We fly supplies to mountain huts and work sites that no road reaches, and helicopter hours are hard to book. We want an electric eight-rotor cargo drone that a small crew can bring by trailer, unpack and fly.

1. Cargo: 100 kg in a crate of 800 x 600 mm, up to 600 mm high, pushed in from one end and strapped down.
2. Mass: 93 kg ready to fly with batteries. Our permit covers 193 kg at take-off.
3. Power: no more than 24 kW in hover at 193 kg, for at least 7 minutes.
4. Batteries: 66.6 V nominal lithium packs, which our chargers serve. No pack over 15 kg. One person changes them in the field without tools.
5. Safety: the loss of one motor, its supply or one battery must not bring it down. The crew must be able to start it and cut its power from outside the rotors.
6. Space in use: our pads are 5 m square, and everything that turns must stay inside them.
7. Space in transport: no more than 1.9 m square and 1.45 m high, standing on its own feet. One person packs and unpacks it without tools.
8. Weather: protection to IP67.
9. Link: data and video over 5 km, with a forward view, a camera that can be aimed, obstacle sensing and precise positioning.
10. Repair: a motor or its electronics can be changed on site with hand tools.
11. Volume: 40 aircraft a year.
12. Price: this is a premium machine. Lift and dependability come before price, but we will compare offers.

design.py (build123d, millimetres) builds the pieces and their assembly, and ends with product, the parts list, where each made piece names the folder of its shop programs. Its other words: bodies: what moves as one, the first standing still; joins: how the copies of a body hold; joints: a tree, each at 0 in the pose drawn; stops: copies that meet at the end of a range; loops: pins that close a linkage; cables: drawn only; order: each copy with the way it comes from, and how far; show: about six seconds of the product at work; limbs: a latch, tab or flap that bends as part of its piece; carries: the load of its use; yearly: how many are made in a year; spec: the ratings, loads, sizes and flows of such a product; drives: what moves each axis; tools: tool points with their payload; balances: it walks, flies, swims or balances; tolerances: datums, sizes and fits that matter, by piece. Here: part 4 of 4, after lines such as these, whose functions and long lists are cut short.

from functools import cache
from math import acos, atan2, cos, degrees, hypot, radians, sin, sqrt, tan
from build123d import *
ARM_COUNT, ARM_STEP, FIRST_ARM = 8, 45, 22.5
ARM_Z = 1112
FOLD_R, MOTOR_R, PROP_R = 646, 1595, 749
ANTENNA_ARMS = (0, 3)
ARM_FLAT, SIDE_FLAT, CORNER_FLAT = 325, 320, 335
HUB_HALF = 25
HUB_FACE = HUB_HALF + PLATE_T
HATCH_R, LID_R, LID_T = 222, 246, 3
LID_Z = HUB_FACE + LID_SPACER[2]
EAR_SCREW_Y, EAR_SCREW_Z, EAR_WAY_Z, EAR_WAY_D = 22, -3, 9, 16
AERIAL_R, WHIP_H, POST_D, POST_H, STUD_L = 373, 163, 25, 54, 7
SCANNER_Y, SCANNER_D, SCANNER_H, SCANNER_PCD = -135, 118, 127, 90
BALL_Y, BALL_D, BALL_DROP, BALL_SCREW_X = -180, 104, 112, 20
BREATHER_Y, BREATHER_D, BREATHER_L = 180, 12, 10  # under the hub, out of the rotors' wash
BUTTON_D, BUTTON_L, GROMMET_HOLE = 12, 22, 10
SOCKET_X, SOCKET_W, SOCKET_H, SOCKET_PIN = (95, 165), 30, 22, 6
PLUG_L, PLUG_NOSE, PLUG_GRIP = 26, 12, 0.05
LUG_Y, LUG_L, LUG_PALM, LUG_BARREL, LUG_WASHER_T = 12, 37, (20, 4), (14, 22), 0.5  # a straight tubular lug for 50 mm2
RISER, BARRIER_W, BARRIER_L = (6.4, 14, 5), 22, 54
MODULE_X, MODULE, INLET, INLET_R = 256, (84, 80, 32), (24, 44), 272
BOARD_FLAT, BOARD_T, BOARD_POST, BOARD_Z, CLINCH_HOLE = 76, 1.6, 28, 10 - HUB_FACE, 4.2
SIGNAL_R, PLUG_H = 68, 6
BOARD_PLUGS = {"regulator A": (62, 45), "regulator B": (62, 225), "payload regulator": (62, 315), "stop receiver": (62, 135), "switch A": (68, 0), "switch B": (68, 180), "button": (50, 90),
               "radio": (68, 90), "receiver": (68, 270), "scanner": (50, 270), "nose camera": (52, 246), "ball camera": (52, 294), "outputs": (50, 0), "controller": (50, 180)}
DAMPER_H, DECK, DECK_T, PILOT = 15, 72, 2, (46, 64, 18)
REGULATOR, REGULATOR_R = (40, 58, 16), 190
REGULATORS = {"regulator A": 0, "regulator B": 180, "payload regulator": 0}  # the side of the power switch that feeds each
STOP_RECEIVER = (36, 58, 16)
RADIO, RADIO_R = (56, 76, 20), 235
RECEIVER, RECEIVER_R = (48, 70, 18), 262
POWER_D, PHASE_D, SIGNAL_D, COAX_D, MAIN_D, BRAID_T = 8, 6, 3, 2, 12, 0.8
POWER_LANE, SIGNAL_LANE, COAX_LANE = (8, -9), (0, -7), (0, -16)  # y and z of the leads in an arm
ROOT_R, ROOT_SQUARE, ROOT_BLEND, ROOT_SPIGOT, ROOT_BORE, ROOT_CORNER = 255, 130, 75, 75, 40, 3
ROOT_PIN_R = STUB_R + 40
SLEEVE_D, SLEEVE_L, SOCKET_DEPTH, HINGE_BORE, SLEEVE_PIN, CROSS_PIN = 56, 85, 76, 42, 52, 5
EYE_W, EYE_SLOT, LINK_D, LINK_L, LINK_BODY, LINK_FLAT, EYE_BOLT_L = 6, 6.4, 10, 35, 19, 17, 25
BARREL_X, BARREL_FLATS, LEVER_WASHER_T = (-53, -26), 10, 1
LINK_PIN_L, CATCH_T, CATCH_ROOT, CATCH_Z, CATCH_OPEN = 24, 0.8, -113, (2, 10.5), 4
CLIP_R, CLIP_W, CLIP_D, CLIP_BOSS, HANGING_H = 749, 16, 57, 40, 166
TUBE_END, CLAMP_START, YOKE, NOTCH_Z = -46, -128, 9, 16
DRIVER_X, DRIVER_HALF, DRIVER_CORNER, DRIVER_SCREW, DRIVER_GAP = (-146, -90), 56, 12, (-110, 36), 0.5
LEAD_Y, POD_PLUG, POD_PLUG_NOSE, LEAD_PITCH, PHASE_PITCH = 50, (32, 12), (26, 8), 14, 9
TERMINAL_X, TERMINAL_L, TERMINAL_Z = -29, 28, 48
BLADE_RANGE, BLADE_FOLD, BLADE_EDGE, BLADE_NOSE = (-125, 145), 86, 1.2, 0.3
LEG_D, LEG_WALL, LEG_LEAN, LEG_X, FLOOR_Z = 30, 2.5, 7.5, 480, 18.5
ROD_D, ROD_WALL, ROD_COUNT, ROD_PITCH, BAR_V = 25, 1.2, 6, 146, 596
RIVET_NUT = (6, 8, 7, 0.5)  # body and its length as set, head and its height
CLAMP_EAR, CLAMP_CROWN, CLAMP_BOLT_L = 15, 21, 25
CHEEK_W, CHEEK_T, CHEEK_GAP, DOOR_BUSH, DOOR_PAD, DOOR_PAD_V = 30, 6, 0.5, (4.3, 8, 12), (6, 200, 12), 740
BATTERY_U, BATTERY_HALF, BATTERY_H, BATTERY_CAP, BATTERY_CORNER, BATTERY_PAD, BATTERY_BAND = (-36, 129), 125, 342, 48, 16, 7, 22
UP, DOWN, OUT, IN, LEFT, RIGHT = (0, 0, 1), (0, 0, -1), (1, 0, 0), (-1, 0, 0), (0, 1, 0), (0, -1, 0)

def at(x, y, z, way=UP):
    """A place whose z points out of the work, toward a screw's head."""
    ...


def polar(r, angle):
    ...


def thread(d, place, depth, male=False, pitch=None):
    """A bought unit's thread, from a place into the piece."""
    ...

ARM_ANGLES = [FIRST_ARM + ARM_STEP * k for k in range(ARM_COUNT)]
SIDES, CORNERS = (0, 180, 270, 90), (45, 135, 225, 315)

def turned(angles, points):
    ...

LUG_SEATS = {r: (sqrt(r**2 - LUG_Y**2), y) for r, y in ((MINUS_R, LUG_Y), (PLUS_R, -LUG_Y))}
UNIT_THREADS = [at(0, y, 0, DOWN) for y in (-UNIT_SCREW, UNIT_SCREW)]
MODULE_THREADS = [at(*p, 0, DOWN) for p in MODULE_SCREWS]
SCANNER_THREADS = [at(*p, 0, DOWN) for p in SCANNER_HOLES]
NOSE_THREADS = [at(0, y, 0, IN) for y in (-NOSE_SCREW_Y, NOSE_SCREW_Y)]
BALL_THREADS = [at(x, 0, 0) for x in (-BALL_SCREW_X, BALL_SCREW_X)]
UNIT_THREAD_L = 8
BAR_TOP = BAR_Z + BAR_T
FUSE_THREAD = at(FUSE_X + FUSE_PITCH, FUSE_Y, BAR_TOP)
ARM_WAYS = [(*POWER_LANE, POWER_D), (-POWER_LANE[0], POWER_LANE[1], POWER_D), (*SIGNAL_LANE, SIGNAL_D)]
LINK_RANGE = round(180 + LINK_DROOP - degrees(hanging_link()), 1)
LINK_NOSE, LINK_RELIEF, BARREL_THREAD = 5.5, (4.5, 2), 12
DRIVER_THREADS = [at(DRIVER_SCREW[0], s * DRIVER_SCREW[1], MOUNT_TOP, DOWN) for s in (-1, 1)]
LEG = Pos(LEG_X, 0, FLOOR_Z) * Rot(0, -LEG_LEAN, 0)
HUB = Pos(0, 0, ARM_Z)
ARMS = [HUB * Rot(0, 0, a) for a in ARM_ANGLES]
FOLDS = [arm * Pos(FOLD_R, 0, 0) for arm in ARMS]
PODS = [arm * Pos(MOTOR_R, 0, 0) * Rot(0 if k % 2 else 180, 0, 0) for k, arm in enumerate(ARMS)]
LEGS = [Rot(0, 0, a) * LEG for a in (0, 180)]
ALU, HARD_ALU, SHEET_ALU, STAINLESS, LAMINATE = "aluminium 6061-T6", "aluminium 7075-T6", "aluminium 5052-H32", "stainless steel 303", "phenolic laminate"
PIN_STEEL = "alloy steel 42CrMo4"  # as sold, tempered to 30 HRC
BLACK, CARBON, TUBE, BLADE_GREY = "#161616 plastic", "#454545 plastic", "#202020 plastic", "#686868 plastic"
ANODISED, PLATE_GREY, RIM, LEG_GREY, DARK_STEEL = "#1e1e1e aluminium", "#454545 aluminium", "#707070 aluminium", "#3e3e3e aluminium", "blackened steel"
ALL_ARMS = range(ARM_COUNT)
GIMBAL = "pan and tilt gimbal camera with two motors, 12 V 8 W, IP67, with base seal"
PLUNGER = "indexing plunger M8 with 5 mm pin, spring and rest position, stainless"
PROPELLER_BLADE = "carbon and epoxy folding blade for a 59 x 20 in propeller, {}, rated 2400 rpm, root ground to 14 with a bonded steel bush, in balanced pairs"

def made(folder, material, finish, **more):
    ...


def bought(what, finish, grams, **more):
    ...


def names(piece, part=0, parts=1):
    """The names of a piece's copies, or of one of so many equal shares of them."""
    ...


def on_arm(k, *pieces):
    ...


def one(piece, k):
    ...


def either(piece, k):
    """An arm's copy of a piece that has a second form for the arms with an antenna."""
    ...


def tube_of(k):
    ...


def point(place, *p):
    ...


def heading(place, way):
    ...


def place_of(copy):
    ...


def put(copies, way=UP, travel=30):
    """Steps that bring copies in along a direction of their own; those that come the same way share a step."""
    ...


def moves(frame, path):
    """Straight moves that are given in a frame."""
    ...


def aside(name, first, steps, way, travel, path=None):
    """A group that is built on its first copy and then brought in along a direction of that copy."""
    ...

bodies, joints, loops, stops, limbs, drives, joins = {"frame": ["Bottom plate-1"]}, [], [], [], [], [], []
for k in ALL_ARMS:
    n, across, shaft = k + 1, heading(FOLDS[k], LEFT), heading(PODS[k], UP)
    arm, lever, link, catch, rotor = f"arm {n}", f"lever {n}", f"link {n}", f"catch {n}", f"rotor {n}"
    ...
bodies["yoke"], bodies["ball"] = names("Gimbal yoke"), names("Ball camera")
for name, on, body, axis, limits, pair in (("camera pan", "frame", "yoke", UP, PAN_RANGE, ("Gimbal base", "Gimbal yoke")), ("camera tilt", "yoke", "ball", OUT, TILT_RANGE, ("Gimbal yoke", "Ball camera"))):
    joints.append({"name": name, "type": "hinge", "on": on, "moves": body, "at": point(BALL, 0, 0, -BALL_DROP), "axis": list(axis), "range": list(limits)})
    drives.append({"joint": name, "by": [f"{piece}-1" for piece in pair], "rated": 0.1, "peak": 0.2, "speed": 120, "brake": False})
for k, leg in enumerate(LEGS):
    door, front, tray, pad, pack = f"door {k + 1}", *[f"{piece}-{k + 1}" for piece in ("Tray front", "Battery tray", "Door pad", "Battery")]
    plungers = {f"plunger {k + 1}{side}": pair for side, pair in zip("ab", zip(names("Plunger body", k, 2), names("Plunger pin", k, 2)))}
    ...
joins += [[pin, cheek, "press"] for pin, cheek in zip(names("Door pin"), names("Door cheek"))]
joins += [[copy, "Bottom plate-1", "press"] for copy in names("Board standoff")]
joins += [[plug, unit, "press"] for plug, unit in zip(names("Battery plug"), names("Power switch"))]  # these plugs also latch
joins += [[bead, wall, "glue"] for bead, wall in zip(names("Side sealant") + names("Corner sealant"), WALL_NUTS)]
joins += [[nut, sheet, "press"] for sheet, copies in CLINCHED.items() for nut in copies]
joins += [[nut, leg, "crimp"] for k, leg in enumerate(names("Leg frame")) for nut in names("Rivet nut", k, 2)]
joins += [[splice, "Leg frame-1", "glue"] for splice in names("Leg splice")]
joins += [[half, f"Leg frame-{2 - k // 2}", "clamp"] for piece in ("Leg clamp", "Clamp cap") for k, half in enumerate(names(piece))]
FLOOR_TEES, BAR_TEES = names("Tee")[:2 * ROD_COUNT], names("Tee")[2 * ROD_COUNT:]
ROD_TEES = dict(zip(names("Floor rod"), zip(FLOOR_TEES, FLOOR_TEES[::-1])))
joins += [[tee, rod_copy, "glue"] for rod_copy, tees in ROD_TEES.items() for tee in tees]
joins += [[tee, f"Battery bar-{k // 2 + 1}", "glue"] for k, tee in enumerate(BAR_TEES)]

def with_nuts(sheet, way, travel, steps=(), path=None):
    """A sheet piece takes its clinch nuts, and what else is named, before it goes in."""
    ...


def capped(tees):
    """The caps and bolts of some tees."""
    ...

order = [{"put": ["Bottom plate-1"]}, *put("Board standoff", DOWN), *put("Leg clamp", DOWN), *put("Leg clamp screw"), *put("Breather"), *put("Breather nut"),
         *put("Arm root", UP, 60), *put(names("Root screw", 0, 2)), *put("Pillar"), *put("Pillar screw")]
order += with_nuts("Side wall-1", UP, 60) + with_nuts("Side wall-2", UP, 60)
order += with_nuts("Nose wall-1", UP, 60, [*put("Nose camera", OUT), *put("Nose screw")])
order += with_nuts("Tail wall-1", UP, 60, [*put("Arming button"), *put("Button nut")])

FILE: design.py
for k in range(len(CORNERS)):
    order += with_nuts(f"Corner wall-{k + 1}", UP, 60, [*put([f"Grommet-{k + 1}"]), *put([f"Antenna ear-{k + 1}"], OUT), *put(names("Ear screw", k, len(CORNERS)))])
order += [*put(names("Wall screw", 0, 2)), *put("Power switch"), *put("Regulator"), *put("Stop receiver"), *put("Radio"), *put("Receiver"), *put("Unit screw"), *put("Bar support"), *put("Support screw")]
minus_bar = with_nuts("Minus bar-1", DOWN, 30)
order += [minus_bar[0], *with_nuts("Plus bar-1", UP, 60, [*put(["Arm socket-1"]), minus_bar[1], *put(names("Arm socket")[1:])])]
order += [*put("Bar screw"), *put("Arm fuse"), *put("Fuse washer"), *put("Fuse screw"), *put("Lug riser"), *put("Lug barrier"), *put("Cable lug"), *put("Lug washer"), *put("Lug screw"),
          *put("Interface board"), *put("Board screw"), *put("Damper")]
order += aside("controller", "Controller deck-1", [*put("Flight controller"), *put("Controller screw")], UP, 60)
order += [*put("Deck screw"), *put("Top plate"), *put(names("Root screw", 1, 2)), *put(names("Wall screw", 1, 2)), *put("Root dowel", UP, 15),
          {"put": names("Side sealant") + names("Corner sealant"), "in_place": "poured"}, *put("Whip antenna"), *put("Positioning antenna")]
# The cradle is built on the floor from bonded rods and open saddles, and then lifted into the hub's clamps
bars = [aside(f"bar {k + 1}", bar, put(BAR_TEES[2 * k:2 * k + 2], IN, 40), DOWN, 0, [(0, 0, -140), (0, -80, 0)]) for k, bar in enumerate(names("Battery bar"))]
rods = [aside(rod_copy.lower(), rod_copy, put(tees, IN, 40), IN, 40) for rod_copy, tees in ROD_TEES.items()]
fittings = [[*put(names("Rivet nut", k, 2)), bars[k][1], *capped(BAR_TEES[2 * k:2 * k + 2])] for k in range(2)]
second_leg = aside("second leg", "Leg frame-2", fittings[1], OUT, 80)
order += [group for group, _ in (*bars, *rods, second_leg)]
order += aside("cradle", "Leg frame-1", [*fittings[0], *put("Leg splice", UP, 60), *[step for _, step in rods], *capped(FLOOR_TEES[:ROD_COUNT]), second_leg[1], *capped(FLOOR_TEES[ROD_COUNT:])], DOWN, 60)
order += [*put("Clamp cap", DOWN), *put("Leg clamp bolt"), *put("Cam lever"), {"put": ["Gimbal base-1", "Gimbal yoke-1", "Ball camera-1"], "path": [[0, 0, -150], [0, -600, 0]]}, *put("Ball screw"), *put("Tray post")]
for k, tray in enumerate(names("Battery tray")):
    order += with_nuts(tray, IN, 0, path=[(-190, 0, 0), (0, 600, 0)])
    order += [{"put": [tie], "path": moves(LEGS[k], [(0, 0, 30), (-140, 0, 0), (0, 600, 0)])} for tie in names("Tray tie", k, 2)]
order += [*put("Tie screw"), *put("Tray collar", IN), *put("Collar bolt", UP, 50), *put("Post saddle"), *put("Post bolt", UP, 75), *put("Post nut")]
order += [*put("Panel spacer"), *put("Side panel"), *put("Panel screw")]
# Arms and latches
order += [*put("Stub tube", OUT, 90), *put("Root pin", UP, 10)]
for k in ALL_ARMS:
    order += aside(f"knuckle {k + 1}", one("Inner hinge", k), put(on_arm(k, "Lead guide")[:1], OUT, 90), OUT, 90)
order += [*put("Stub pin", UP, 10), *put("Fold bush", UP, 15)]
for k in ALL_ARMS:
    order += aside(f"arm {k + 1}", one("Outer hinge", k), [*put(on_arm(k, "Lead guide")[1:], OUT, 90), *put([tube_of(k)], OUT, 90), *put(on_arm(k, "Arm pin"), UP, 10)], OUT, 40)
    eye = aside(f"eye {k + 1}", one("Eye bolt", k), put(on_arm(k, "Link nut"), DOWN, 25), IN, 20)
    order += [eye[0], *aside(f"link {k + 1}", one("Latch link", k), [*put(on_arm(k, "Barrel nut"), DOWN, 20), *put(on_arm(k, "Link barrel"), IN, 20), eye[1]], UP, 30)]
order += [*put("Fold pin", UP, 55), *put("Fold nut"), *put("Link pin", UP, 30), *put("Lever washer"), *put("Latch lever"), *put("Lever pin", UP, 35), *put("Safety catch", LEFT, 10), *put("Catch screw")]
# Each finished harness is drawn through its arm, plugs and all; the slit seal closes round it in the hub
order += [*put("Antenna clamp", OUT, MOTOR_R - CLIP_R), *put("Antenna clamp screw"), *put("Hanging antenna"), *put("Motor mount", OUT, 120), *put("Locating screw"), *put("Mount screw")]
order += [{"put": [either("Root seal", k)], "path": moves(ARMS[k], [(-66, 0, 0), (0, 0, 70)])} for k in ALL_ARMS]
order += [*put("Arm plug", OUT, 20), *put("Pod hood", UP, 80), *put("Cover screw")]
# Motors. The whole rotor is let down on its shaft, with the fixed bearing's inner ring backed from below; the pod's plugs are reached from below, before its guard goes on
for k in ALL_ARMS:
    fixed, floating = [{"put": on_arm(k, f"{bearing} outer ring", f"{bearing} inner ring"), "from": heading(PODS[k], DOWN), "travel": 70} for bearing in ("Fixed bearing", "Bearing")]
    spindle = aside(f"spindle {k + 1}", one("Motor bell", k), [*put(on_arm(k, "Magnet ring"), DOWN), *put(on_arm(k, "Ring pin")), *put(on_arm(k, "Motor shaft"), DOWN, 70),
                                                               *put(on_arm(k, "Blade seat")), *put(on_arm(k, "Seat screw"))], UP, 80)
    order += [spindle[0], *aside(f"motor {k + 1}", one("Motor base", k), [*put(on_arm(k, "Stator key")), *put(on_arm(k, "Wave spring"), DOWN, 60), floating, *put(on_arm(k, "Bearing spacer"), DOWN, 60), fixed,
                                                                          *put(on_arm(k, "Stator"), UP, 60), spindle[1], *put(on_arm(k, "End washer")), *put(on_arm(k, "End nut"))], UP, 40)]
order += [*put("Motor screw"), *put("Speed controller", UP, 80), *put("Speed controller screw"), *put("Supply plug", DOWN, 15), *put("Phase plug", DOWN, 15), *put("Pod guard", DOWN, 100), *put("Keel screw"),
          *put("Blade sleeve"), *put(names("Blade washer")[::2]), *put("Upper blade"), *put("Lower blade"), *put(names("Blade washer")[1::2]), *put("Disc spring"), *put("Blade cover"), *put("Blade bolt", UP, 45)]
# Lid, packs and doors
order += [*put("Lid gasket"), *put("Lid spacer"), *aside("lid", "Lid-1", [*put("Scanner"), *put("Scanner screw")], UP, 40), *put("Lid washer"), *put("Lid screw"), *put("Battery", OUT, 180)]
for k, front in enumerate(names("Tray front")):
    order += aside(f"door {k + 1}", front, [*put(names("Door pad", k, 2), IN), *put(names("Door cheek", k, 2), IN), *put(names("Cheek screw", k, 2))], OUT, 40)
order += [*put("Door bush"), *put("Front screw"), *put("Door pin", UP, 15)]
order += [{"put": [body, pin], "from": heading(place_of(body), UP), "travel": 20} for body, pin in zip(names("Plunger body"), names("Plunger pin"))]
order += put("Battery plug", DOWN, 15)


def run(frame, corners, d, body="frame"):
    """Points and headings of a lead along straights, which it joins by bends of 3.6 diameters' radius."""
    corners = [Vector(p) for p in corners]
    ways = [(b - a).normalized() for a, b in zip(corners, corners[1:])]
    points = [(corners[0], ways[0])]
    for corner, a, b in zip(corners[1:], ways, ways[1:]):
        back = 3.6 * d * tan(radians(a.get_angle(b) / 2))
        points += [(corner - a * back, a), (corner + b * back, b)]
    points.append((corners[-1], ways[-1]))
    kept = [p for p, after in zip(points, points[1:]) if (after[0] - p[0]).length > 0.5] + points[-1:]
    return [[body, point(frame, *p), heading(frame, way)] for p, way in kept]


def cable(d, colour, *runs):
    return {"d": d, "finish": f"{colour} rubber", "through": [p for part in runs for p in part]}


def slack(k, body, start, end, radius, angle, turns):
    """A loose spiral in an arm's bore, which pays out as the arm folds."""
    count, points = round(4 * turns), []
    for i in range(count + 1):
        x, turn = start + (end - start) * i / count, angle + 90 * i
        way = (end - start, *polar(radians(360 * turns) * radius * (0 < i < count), turn + 90))
        points.append([body, point(ARMS[k], x, *polar(radius, turn)), heading(ARMS[k], way)])
    return points


def to_board(plug, d, level, *corners):
    """A lead in the hub that ends at a height over one of the board's plugs and drops into it."""
    end = polar(*BOARD_PLUGS[plug])
    return cable(d, "black", run(HUB, [*corners, (*end, level), (*end, PLUG_TOP)], d))


def rising(angle, x, y, *heights):
    return [(*turned([angle], [(x, y)])[0], z) for z in heights]


# Rails. 66.6 V, 360 A in loaded hover: two 18S packs, each by two 50 mm2 leads and a plug to its power switch (fuse, precharge and shunt), and from there to the ring bars. Neither pole is tied to the frame.
#   66.6 V, 45 A a rotor and 120 A at peak: plus ring, the arm's own 150 A fuse, keyed plug, two 16 mm2 leads through root, hinge and tube, keyed plug, speed controller;
#     three 10 mm2 phase leads (165 A at 35 N m) and their plug join it to the stator. A short in one arm opens only its fuse, and seven rotors fly on.
#   66.6 V, 0.5 A, always on: from a fused tap of its power switch to each of three regulators. Their 12 V rails never meet, and each branch has its own fuse on the interface board:
#     A, 0.8 A: the flight controller's first input, the radio, the enable latch of switch A. B, 0.6 A: its second input, the satellite and stop receivers, the latch of switch B. Payload, 1.7 A: scanner and both cameras.
# Start and stop. Each latch wakes up off. Only the hand-held stop transmitter, worked from outside the rotors, starts it, and then it holds itself. That transmitter, by a radio link and relay contacts of its own,
#   or the two-pole button on the hub, shorts both latches off and cuts all eight drives; pressed in, the button locks out a start. These contacts are open in flight, so a broken lead or lost link stops nothing.
# Signals. Flight controller to board, a pair to each arm socket and on to the speed controller, and a command line to the gimbal. The rotors' motors are sensorless and have no brake or encoder.
#   Each pack's management (charge, cell volts, temperature) and its switch's shunt report on a CAN bus of their own, through plug, switch and board to the flight controller, which warns, returns and lands.
#   Coaxial leads join the whips and one hanging antenna to the radio, the other to the stop receiver
SPIRAL, COAX_SPIRAL, PLUG_TOP = (800, 1440, 14), (480, 290, 18), BOARD_Z + BOARD_T + PLUG_H
# diameter, colour, y and z in the arm, angle in the spiral, z in the pod
ARM_LEADS = [(POWER_D, "red", ARM_WAYS[0][:2], -45, -LEAD_PITCH / 2), (POWER_D, "black", ARM_WAYS[1][:2], -135, LEAD_PITCH / 2), (SIGNAL_D, "grey", SIGNAL_LANE, -90, 0)]
POD_PLUG_X = DRIVER_X[1] + PLUG_L
cables = []
for k in ALL_ARMS:
    arm = f"arm {k + 1}"
    for d, colour, lane, angle, z in ARM_LEADS:
        plug = [(SOCKET_X[1] + PLUG_L, lane[0], -3), (SOCKET_X[1] + PLUG_L + 12, lane[0], -3), (ROOT_R - 5, *lane), (FOLD_R - SLEEVE_PIN, *lane)]
        turn = TUBE_END + 28
        pod = [(TUBE_END - 30, -POWER_D, z), (turn, -POWER_D, z), (turn, LEAD_Y, z), (POD_PLUG_X, LEAD_Y, z)]
        cables.append(cable(d, colour, run(ARMS[k], plug, d), run(ARMS[k], [(FOLD_R + SLEEVE_PIN, *lane), (CLIP_R, *lane)], d, arm), slack(k, arm, *SPIRAL, angle, 4.25 + k % 2 / 2), run(PODS[k], pod, d, arm)))
        # a stiff braided sleeve guards each lead across the fold, and pushes it back into the tube as the arm is raised
        cables.append(cable(d + 2 * BRAID_T, "black", run(FOLDS[k], [(-SLEEVE_L, *lane), (-SLEEVE_PIN, *lane)], d), run(FOLDS[k], [(SLEEVE_PIN, *lane), (SLEEVE_L, *lane)], d, arm)))
    for z in (-PHASE_PITCH, 0, PHASE_PITCH):
        cables.append(cable(PHASE_D, "black", run(PODS[k], [(POD_PLUG_X, -LEAD_Y, z), (TERMINAL_X - z, -LEAD_Y, z), (TERMINAL_X - z, -LEAD_Y, TERMINAL_Z)], PHASE_D, arm)))
    cables.append(cable(SIGNAL_D, "grey", run(ARMS[k], [(SOCKET_X[0], 0, 3), (SIGNAL_R, 0, 3), (SIGNAL_R, 0, PLUG_TOP)], SIGNAL_D)))
MODULE_BACK, MODULE_TOP, LUG_Z = MODULE_X - MODULE[0] / 2, MODULE[2] - HUB_HALF, BAR_TOP + RISER[2] + LUG_BARREL[0] / 2
REGULATOR_TOP, STOP_TOP, RADIO_TOP, RECEIVER_TOP = (unit[2] - HUB_HALF for unit in (REGULATOR, STOP_RECEIVER, RADIO, RECEIVER))
OUTLET, INLET_Z = (LEG * Pos(BATTERY_U[0], 0, 890)).position - (0, 0, ARM_Z), -HUB_FACE - 3 - PLUG_L
for k, (a, s) in enumerate(((0, 1), (180, -1))):
    side = HUB * Rot(0, 0, a)
    for (x, y), colour in zip(LUG_SEATS.values(), ("black", "red")):
        cables.append(cable(MAIN_D, colour, run(side, [(MODULE_BACK, y, LUG_Z), (x + LUG_L, y, LUG_Z)], MAIN_D)))
    for d, colour, y in ((MAIN_D, "black", 10), (MAIN_D, "red", -10), (SIGNAL_D, "grey", 0)):  # the pack's two poles and its CAN pair
        cables.append(cable(d, colour, run(side, [(OUTLET.X, y, OUTLET.Z), (INLET_R, y, OUTLET.Z), (INLET_R, y, INLET_Z)], MAIN_D)))
    cables += [to_board(f"switch {'AB'[k]}", 4, 20, *rising(a, MODULE_BACK + 12, 0, MODULE_TOP, 20)), to_board(("outputs", "controller")[k], 5, 12, (s * PILOT[0] / 2, 0, 12))]
    for ear, unit in ((CORNERS[k], rising(90, RADIO_R - 5, -s * 28, 20, RADIO_TOP)), (-CORNERS[k], rising(270, RECEIVER_R - 6, s * 28, 20, RECEIVER_TOP))):
        lead = [*rising(ear, AERIAL_R, 0, HUB_HALF - STUD_L, EAR_WAY_Z), *rising(ear, 290, 0, EAR_WAY_Z), *rising(ear, 210, 0, 20), *unit]
        cables.append(cable(COAX_D, "black", run(HUB, lead, COAX_D)))
for name, a in REGULATORS.items():
    angle = BOARD_PLUGS[name][1]
    s = 1 if angle - a < 180 else -1
    feed = [*rising(a, 244, s * MODULE[1] / 2, -20), *rising(a, 244, s * 62, -20), *rising(angle, REGULATOR_R, -s * 55, -20), *rising(angle, REGULATOR_R, -s * REGULATOR[1] / 2, -20)]
    cables += [cable(4, "red", run(HUB, feed, 4)), to_board(name, 4, 8, *rising(angle, REGULATOR_R - 12, 20, REGULATOR_TOP, 8))]
STOP_ANGLE = BOARD_PLUGS["stop receiver"][1]
COAX_WAYS = [[polar(243, FIRST_ARM), polar(248, 34), polar(248, 56), (76, RADIO_R - 15), (RADIO[1] / 2, RADIO_R - 15)],
             [polar(211, STOP_ANGLE + FIRST_ARM), *turned([STOP_ANGLE], [(REGULATOR_R + 5, STOP_RECEIVER[1] / 2)])]]
for j, way in zip(ANTENNA_ARMS, COAX_WAYS):
    outer = run(ARMS[j], [(CLIP_R, 0, STUD_L - CLIP_BOSS), (CLIP_R, *COAX_LANE), (FOLD_R + SLEEVE_PIN, *COAX_LANE)], COAX_D, f"arm {j + 1}")
    stub = run(ARMS[j], [(FOLD_R - SLEEVE_PIN, *COAX_LANE), (ROOT_PIN_R, *COAX_LANE)], COAX_D)
    inner = [(x, y, COAX_LANE[1]) for x, y in (polar(ROOT_R + 15, ARM_ANGLES[j]), *way)]
    cables.append(cable(COAX_D, "black", outer, stub, slack(j, "frame", *COAX_SPIRAL, -90, 2), run(HUB, inner, COAX_D)))
cables += [to_board("radio", 4, 12, *rising(90, RADIO_R - 20, 20, RADIO_TOP, 12)), to_board("receiver", 4, 10, *rising(270, RECEIVER_R - 18, 20, RECEIVER_TOP, 10)),
           to_board("stop receiver", 4, 8, *rising(STOP_ANGLE, REGULATOR_R - 10, 20, STOP_TOP, 8)),
           to_board("button", SIGNAL_D, 20, (0, SIDE_FLAT - BUTTON_L, 0), (0, 275, 0), (0, 235, 20)),
           # the loop lets the lid be laid aside
           to_board("scanner", SIGNAL_D, 22, (0, SCANNER_Y, LID_Z + LID_T), (0, SCANNER_Y, 22), (130, SCANNER_Y, 22), (130, -80, 22)),
           to_board("nose camera", SIGNAL_D, 18, (0, -SIDE_FLAT, 0), (0, -290, 0), (-10, -240, 18)), to_board("ball camera", SIGNAL_D, 18, (0, BALL_Y, -HUB_FACE), (0, BALL_Y, 18))]


def pose(rotors=None, blades=None, latches=None, catches=None):
    move = {f"rotor {k + 1}": rotors for k in ALL_ARMS if rotors is not None}
    move.update({f"blade {k + 1}{side}": sign * blades for k in ALL_ARMS for side, sign in (("a", 1), ("b", -1)) if blades is not None})
    move.update({f"link {k + 1}": latches for k in ALL_ARMS if latches is not None})
    move.update({f"catch {k + 1}": catches for k in ALL_ARMS if catches is not None})
    return move


product = {
    "name": "Heavy-lift cargo octocopter",
    "yearly": 40,
    "pieces": {
        "Bottom plate": made("bottom_plate", HARD_ALU, PLATE_GREY),
        "Top plate": made("top_plate", HARD_ALU, PLATE_GREY),
        "Lid gasket": made("lid_gasket", "foam", "black rubber"),  # closed-cell silicone sponge
        "Lid": made("lid", LAMINATE, CARBON),
        "Lid spacer": bought("plain spacer 4.3 x 7 x 2, aluminium", "aluminium", 0.1, material="aluminium"),
        "Lid washer": {"bought": "NYLON M4", "finish": BLACK},
        "Lid screw": {"bought": "ISO7380 M4x16", "finish": DARK_STEEL},
        "Pillar": bought("hexagon spacer M4 x 50, aluminium", "aluminium", 6, material="aluminium", threads=[thread(4, p, 12) for p in (at(0, 0, 2 * HUB_HALF), at(0, 0, 0, DOWN))]),
        "Pillar screw": {"bought": "ISO7380 M4x10", "finish": DARK_STEEL},
        "Side wall": made("side_wall", SHEET_ALU, RIM),
        "Nose wall": made("nose_wall", SHEET_ALU, RIM),
        "Tail wall": made("tail_wall", SHEET_ALU, RIM),
        "Corner wall": made("corner_wall", SHEET_ALU, RIM),
        "Wall nut": {"bought": "CLINCH M4"},
        "Wall screw": {"bought": "ISO7380 M4x8", "finish": DARK_STEEL},
        "Side sealant": bought("polyurethane seam sealant, gunned as a bead", "grey rubber", 14, material="rubber"),
        "Corner sealant": bought("polyurethane seam sealant, gunned as a bead", "grey rubber", 14, material="rubber"),
        "Breather": bought("pressure-equalising membrane vent M12 x 1, 4 l/min at 70 mbar, IP68, with O-ring", BLACK, 3, threads=[thread(BREATHER_D, at(0, 0, 0), BREATHER_L, male=True, pitch=1)]),
        "Breather nut": {"bought": "ISO4035 M12x1"},
        "Grommet": bought("sealing grommet for a 10 mm hole and a 2 mm lead", "black rubber", 1, material="rubber"),
        "Antenna ear": made("antenna_ear", ALU, RIM),
        "Ear screw": {"bought": "ISO4762 M4x10", "finish": DARK_STEEL},
        "Whip antenna": bought("whip antenna 2.4 GHz, M6 stud", BLACK, 22, threads=[thread(6, at(0, 0, 0), STUD_L, male=True)]),
        "Positioning antenna": bought("helical GNSS antenna, M6 stud", BLACK, 20, threads=[thread(6, at(0, 0, 0), STUD_L, male=True)]),
        "Scanner": bought("360 degree scanning radar 12 V 8 W, IP67, with base seal", "#8c8c8c plastic", 550, threads=[thread(4, p, UNIT_THREAD_L) for p in SCANNER_THREADS]),
        "Scanner screw": {"bought": "ISO7380 M4x10", "finish": DARK_STEEL},
        "Nose camera": bought("FPV camera with two lamps 12 V 4 W, IP67, with base seal", "#404040 plastic", 85, threads=[thread(4, p, UNIT_THREAD_L) for p in NOSE_THREADS]),
        "Nose screw": {"bought": "ISO4762 M4x8", "finish": DARK_STEEL},
        "Gimbal base": bought(GIMBAL, BLACK, 80, threads=[thread(4, p, UNIT_THREAD_L) for p in BALL_THREADS]),
        "Gimbal yoke": bought(GIMBAL, BLACK, 110),
        "Ball camera": bought(GIMBAL, BLACK, 230),
        "Ball screw": {"bought": "ISO4762 M4x10", "finish": DARK_STEEL},
        "Arming button": bought("latching push switch 12 mm, two poles, closed when pressed, 24 V 2 A, IP67", "red plastic", 9, threads=[thread(BUTTON_D, at(0, 0, 0), 12, male=True, pitch=1)]),
        "Button nut": {"bought": "ISO4035 M12x1"},
        "Bar support": made("bar_support", LAMINATE, "brown plastic"),
        "Support screw": {"bought": "ISO7380 M4x14", "finish": DARK_STEEL},
        "Plus bar": made("plus_bar", "copper", "tin"),
        "Minus bar": made("minus_bar", "copper", "tin"),
        "Lug riser": bought("plain spacer 6.4 x 14 x 5, tinned copper", "tin", 5.5, material="copper"),
        "Lug barrier": made("lug_barrier", "PA12", BLACK),
        "Cable lug": bought("straight tubular cable lug 50 mm2, M6", "tin", 24, material="copper"),
        "Lug nut": {"bought": "CLINCH M6"},
        "Lug washer": {"bought": "DIN137 M6"},
        "Lug screw": {"bought": "ISO4762 M6x16", "finish": DARK_STEEL},
        "Arm fuse": bought("bolt-down fuse 150 A 100 V DC, M5 eyes at 30 mm", "#d8d8d0 plastic", 6),
        "Fuse nut": {"bought": "CLINCH M5"},
        "Fuse washer": {"bought": "DIN137 M5"},
        "Fuse screw": {"bought": "ISO4762 M5x8", "finish": DARK_STEEL},
        "Bar screw": {"bought": "ISO4762 M4x10", "finish": DARK_STEEL},
        "Arm socket": bought("keyed power socket 2 + 2 pole, 100 V 150 A, with solder pin and M5 terminal", "#d8a018 plastic", 38, threads=[thread(5, FUSE_THREAD, UNIT_THREAD_L)]),
        "Arm plug": bought("keyed latching power plug 2 + 2 pole, 100 V 150 A", "#d8a018 plastic", 22),
        "Power switch": bought("solid-state battery switch 100 V 500 A with precharge, main fuse, shunt on CAN, two fused 5 A taps, sealed inlet and base seal", "black aluminium", 230, threads=[thread(4, p, UNIT_THREAD_L) for p in MODULE_THREADS]),
        "Battery plug": bought("keyed latching touch-safe battery plug 2 + 2 pole, 100 V 500 A, IP67", BLACK, 60),
        "Regulator": bought("step-down regulator 100 V to 12 V 5 A", "black aluminium", 60, threads=[thread(4, p, UNIT_THREAD_L) for p in UNIT_THREADS]),
        "Stop receiver": bought("radio start and stop receiver 900 MHz 12 V 1 W, four relay contacts, in a set with its hand-held transmitter", "black aluminium", 55, threads=[thread(4, p, UNIT_THREAD_L) for p in UNIT_THREADS]),
        "Radio": bought("5 km data and video radio 12 V 6 W", "black aluminium", 110, threads=[thread(4, p, UNIT_THREAD_L) for p in UNIT_THREADS]),
        "Receiver": bought("dual-antenna RTK GNSS receiver 12 V 2 W", "black aluminium", 65, threads=[thread(4, p, UNIT_THREAD_L) for p in UNIT_THREADS]),
        "Unit screw": {"bought": "ISO7380 M4x10", "finish": DARK_STEEL},
        "Board standoff": {"bought": "STANDOFF M3x10"},
        "Interface board": made("interface_board", "FR4", "green plastic"),
        "Board screw": {"bought": "ISO7380 M3x6", "finish": DARK_STEEL},
        "Damper": bought("rubber vibration mount 8 x 15, M3", "black rubber", 3, threads=[thread(3, at(0, 0, 0), 7, male=True), thread(3, at(0, 0, DAMPER_H), 5)]),
        "Controller deck": made("controller_deck", SHEET_ALU, "aluminium"),
        "Deck screw": {"bought": "ISO7380 M3x6", "finish": DARK_STEEL},
        "Flight controller": bought("flight controller with three IMUs, barometer, two CAN ports and two independent supply inputs, 12 V 3 W", "orange plastic", 85, threads=[thread(4, p, UNIT_THREAD_L) for p in UNIT_THREADS]),
        "Controller screw": {"bought": "ISO7380 M4x8", "finish": DARK_STEEL},
        "Arm root": made("arm_root", HARD_ALU, ANODISED),
        "Root screw": {"bought": "ISO7380 M5x12", "finish": DARK_STEEL},
        "Root dowel": {"bought": "ISO2338 8x12", "finish": DARK_STEEL},
        "Root seal": bought("slit multi-hole cable sealing plug for a 40 mm bore, 3 leads, IP67", "black rubber", 16, material="rubber EPDM"),
        "Antenna root seal": bought("slit multi-hole cable sealing plug for a 40 mm bore, 4 leads, IP67", "black rubber", 16, material="rubber EPDM"),
        "Stub tube": bought("carbon fibre tube 50 x 46, 177 long", TUBE, 83, material="carbon fibre"),  # cut and drilled by the tube's maker
        "Root pin": bought("spring pin ISO 8752 5 x 5", DARK_STEEL, 0.5, material="stainless steel"),
        "Inner hinge": made("inner_hinge", HARD_ALU, ANODISED),
        "Outer hinge": made("outer_hinge", HARD_ALU, ANODISED),
        "Lead guide": made("lead_guide", "PA12", BLACK),
        "Stub pin": bought("spring pin ISO 8752 5 x 5", DARK_STEEL, 0.5, material="stainless steel"),
        "Arm pin": bought("spring pin ISO 8752 5 x 5", DARK_STEEL, 0.5, material="stainless steel"),
        "Fold bush": bought("flanged bronze bush 10 x 12 x 9, flange 18", "bronze", 4, material="phosphor bronze"),
        "Fold pin": made("fold_pin", PIN_STEEL, DARK_STEEL),
        "Fold nut": {"bought": "ISO7040 M8", "finish": DARK_STEEL},
        "Latch lever": made("latch_lever", HARD_ALU, ANODISED),
        "Lever pin": bought("hardened dowel pin ISO 8734 5 m6 x 26, stainless C1", "stainless steel", 4, material="stainless steel 420"),
        "Lever washer": {"bought": "NYLON M5", "finish": BLACK},
        "Safety catch": made("safety_catch", "stainless spring steel 301", DARK_STEEL, flexible=True),
        "Catch screw": {"bought": "ISO7380 M3x6", "finish": DARK_STEEL},
        "Latch link": made("latch_link", PIN_STEEL, "zinc steel", threads=[thread(6, at(-LINK_L, 0, 0, IN), LINK_L - LINK_BODY - LINK_RELIEF[1], male=True)]),
        "Link barrel": made("link_barrel", STAINLESS, "stainless steel", threads=[thread(d, at(x, 0, 0, way), BARREL_THREAD) for d, x, way in zip((5, 6), BARREL_X, (IN, OUT))]),
        "Eye bolt": bought("eye bolt DIN 444 B M5 x 25, 8.8, zinc plated", "zinc steel", 7, material="bolt steel 23MnB4", threads=[thread(5, at(EYE_BOLT_L, 0, 0, OUT), 16, male=True)]),
        "Barrel nut": {"bought": "ISO4035 M6"},
        "Link nut": {"bought": "ISO4035 M5"},
        "Link pin": bought("hardened dowel pin ISO 8734 5 m6 x 24, stainless C1", "stainless steel", 3.7, material="stainless steel 420"),
        "Arm tube": bought("carbon fibre tube 50 x 46, 894 long", TUBE, 418, material="carbon fibre"),  # cut and drilled by the tube's maker
        "Antenna arm tube": bought("carbon fibre tube 50 x 46, 894 long", TUBE, 418, material="carbon fibre"),  # cut and drilled by the tube's maker
        "Antenna clamp": made("antenna_clamp", ALU, ANODISED),
        "Antenna clamp screw": {"bought": "ISO4762 M4x12", "finish": DARK_STEEL},
        "Hanging antenna": bought("whip antenna 900 MHz, M6 stud", BLACK, 28, threads=[thread(6, at(0, 0, 0), STUD_L, male=True)]),
        "Motor mount": made("motor_mount", ALU, ANODISED),
        "Mount screw": {"bought": "ISO4762 M5x18", "finish": DARK_STEEL},
        "Locating screw": {"bought": "ISO4026 M5x12", "finish": DARK_STEEL},

        # started with 8 N m, the blades lag under 20 degrees and then swing out
        "Speed controller": bought("potted sensorless speed controller 18S 100 A, 200 A peak, IP67, finned case, soft start", "black aluminium", 330, threads=[thread(4, p, UNIT_THREAD_L) for p in DRIVER_THREADS]),
        "Speed controller screw": {"bought": "ISO4762 M4x16", "finish": DARK_STEEL},
        "Supply plug": bought("keyed latching power plug 2 + 2 pole, 100 V 150 A, IP67", "#d8a018 plastic", 20),
        "Phase plug": bought("keyed latching power plug 3 pole, 100 V 170 A, IP67", "#d8a018 plastic", 20),
        "Pod guard": made("pod_guard", "PA6-GF30", BLACK),
        "Keel screw": {"bought": "ISO10642 M4x12", "finish": DARK_STEEL},
        "Pod hood": made("pod_hood", "PA6-GF30", BLACK),
        "Cover screw": {"bought": "ISO7380 M4x20", "finish": DARK_STEEL},
        "Motor base": made("motor_base", ALU, ANODISED),
        "Motor screw": {"bought": "ISO4762 M6x14", "finish": DARK_STEEL},
        "Stator": bought("frameless brushless outrunner motor 146 x 26, 36N42P, 45 rpm/V, 18S, 20 N m, windings and terminals potted, IP67", "#2a1c14 paint", 1275),
        "Stator key": {"bought": "ISO2338 4x6"},
        "Fixed bearing outer ring": {"bought": "BEARING 6203"},  # both bearings are sealed, 2RS with C3 clearance
        "Fixed bearing inner ring": {"bought": "BEARING 6203"},
        "Bearing outer ring": {"bought": "BEARING 6003"},
        "Bearing inner ring": {"bought": "BEARING 6003"},
        "Wave spring": bought("bearing preload wave spring 28.5 x 34.5 x 0.4, 3.5 high", "stainless steel", 1, material="stainless spring steel 301", flexible=True),
        "Bearing spacer": made("bearing_spacer", STAINLESS, "stainless steel"),
        "Motor shaft": made("motor_shaft", "stainless steel 420", "stainless steel"),
        "Motor bell": made("motor_bell", ALU, ANODISED),
        "Magnet ring": bought("frameless brushless outrunner motor 146 x 26, 36N42P, 45 rpm/V, 18S, 20 N m, windings and terminals potted, IP67", "#141414 paint", 620),
        "Ring pin": bought("spring pin ISO 8752 3 x 8", DARK_STEEL, 0.3, material="stainless steel"),
        "End washer": made("end_washer", STAINLESS, "stainless steel"),
        "End nut": {"bought": "ISO7040 M8"},
        "Blade seat": made("blade_seat", HARD_ALU, ANODISED),
        "Seat screw": {"bought": "ISO4762 M5x20", "finish": DARK_STEEL},
        "Blade cover": made("blade_cover", HARD_ALU, ANODISED),
        "Blade sleeve": made("blade_sleeve", STAINLESS, "stainless steel"),
        "Blade washer": bought("steel-backed PTFE thrust washer 14.2 x 34 x 1.5", DARK_STEEL, 8, material="steel"),
        "Disc spring": bought("disc spring DIN 2093 A 28 (28 x 14.2 x 1.5, 2.15 high when free), stainless", "stainless steel", 5.4, material="stainless spring steel 301"),
        "Blade bolt": {"bought": "ISO10642 M8x40", "finish": DARK_STEEL},
        "Upper blade": bought(PROPELLER_BLADE.format("anticlockwise"), BLADE_GREY, 300, material="carbon fibre"),
        "Lower blade": bought(PROPELLER_BLADE.format("clockwise"), BLADE_GREY, 300, material="carbon fibre"),
        "Leg clamp": made("leg_clamp", ALU, ANODISED),
        "Leg clamp screw": {"bought": "ISO4762 M5x12", "finish": DARK_STEEL},
        "Clamp cap": made("clamp_cap", ALU, ANODISED),
        "Cam lever": bought("cam clamping lever M6 x 25", BLACK, 38, threads=[thread(6, at(0, 0, 0), CLAMP_BOLT_L, male=True)]),
        "Leg clamp bolt": {"bought": "ISO4762 M6x25", "finish": DARK_STEEL},
        "Leg frame": made("leg_frame", ALU, LEG_GREY),
        "Leg splice": made("leg_splice", ALU, "aluminium"),
        "Tee": made("tee", ALU, ANODISED),
        "Tee cap": made("tee_cap", ALU, ANODISED),
        "Tee bolt": {"bought": "ISO7380 M5x45", "finish": DARK_STEEL},
        "Floor rod": made("floor_rod", ALU, LEG_GREY),
        "Battery bar": made("battery_bar", ALU, LEG_GREY),
        "Side panel": made("side_panel", LAMINATE, "#1c1c1c plastic"),
        "Panel spacer": bought("nylon saddle washer for 30 mm tube", BLACK, 1, material="PA6"),
        "Rivet nut": bought("blind rivet nut M4 with small head, for a 6 mm hole", "zinc steel", 1.2, material="steel", threads=[thread(4, at(0, 0, -3), RIVET_NUT[1] - 3)]),
        "Panel screw": {"bought": "ISO7380 M4x20", "finish": DARK_STEEL},
        "Battery tray": made("battery_tray", SHEET_ALU, ANODISED),
        "Tray post": made("tray_post", "PA12", BLACK),
        "Post saddle": bought("nylon saddle washer for 25 mm tube", BLACK, 1, material="PA6"),
        "Post bolt": {"bought": "ISO4762 M5x70", "finish": DARK_STEEL},
        "Post nut": {"bought": "ISO7040 M5"},
        "Tray tie": made("tray_tie", ALU, ANODISED),
        "Tie screw": {"bought": "ISO7380 M4x10", "finish": DARK_STEEL},
        "Tray collar": made("tray_collar", ALU, ANODISED),
        "Collar bolt": {"bought": "ISO4762 M4x45", "finish": DARK_STEEL},
        "Tray nut": {"bought": "CLINCH M4"},
        "Tray front": made("tray_front", SHEET_ALU, ANODISED),
        "Door pad": bought("self-adhesive EPDM sponge strip 12 x 6, 200 long", "black rubber", 2, material="foam"),
        "Door cheek": made("door_cheek", ALU, LEG_GREY),
        "Cheek screw": {"bought": "ISO7380 M3x8", "finish": DARK_STEEL},
        "Plunger body": bought(PLUNGER, DARK_STEEL, 7, material="stainless steel", threads=[thread(8, at(0, 0, 0), CHEEK_T, male=True)]),
        "Plunger pin": bought(PLUNGER, BLACK, 6, material="stainless steel"),
        "Door bush": bought("flanged spacer bush 4.3 x 8 x 7, flange 12, stainless", "stainless steel", 3, material="stainless steel"),
        "Door pin": {"bought": "ISO2338 4x10", "finish": DARK_STEEL},
        "Front screw": {"bought": "ISO7380 M4x14", "finish": DARK_STEEL},
        "Battery": bought("smart lithium battery 18S 66.6 V 30 Ah with BMS on CAN, protection and thermistor", "#5c5c5c plastic", 13500),
    },
    "bodies": bodies,
    "joins": joins,
    "joints": joints,
    "loops": loops,
    "stops": stops,
    "limbs": limbs,
    "drives": drives,
    # The hub is first screwed together dry in a jig and its dowel holes are reamed; each root is numbered for its place and goes back there after anodising
    "tolerances": {"together": [["Arm root", "Bottom plate"], ["Arm root", "Top plate"]]},
    "balances": True,  # it flies
    "tools": [{"on": "Floor rod-3", "at": [0, 0, FLOOR_Z + ROD_D / 2], "payload_kg": 100}],
    "carries": [{"on": names("Floor rod"), "newtons": 981}],
    "cables": cables,
    "order": order,
    "show": [{"move": pose(blades=BLADE_FOLD, catches=CATCH_OPEN), "seconds": 0.7}, {"move": pose(latches=int(LINK_RANGE)), "seconds": 1.1}, {"move": pose(latches=0), "seconds": 1.1},
             {"move": pose(blades=0, catches=0), "seconds": 0.7}, {"move": {**pose(rotors=1800), "camera pan": -60, "camera tilt": 70}, "seconds": 3, "steady": True}],
    "spec": {"grams": 93000, "size": [None, None, 1300], "volts": 66.6, "watts": 24000, "ip": 67,
             "loads": [{"joint": "fold 2", "newton_metres": 500}, {"joint": "rotor 2", "newton_metres": 35}]},
}
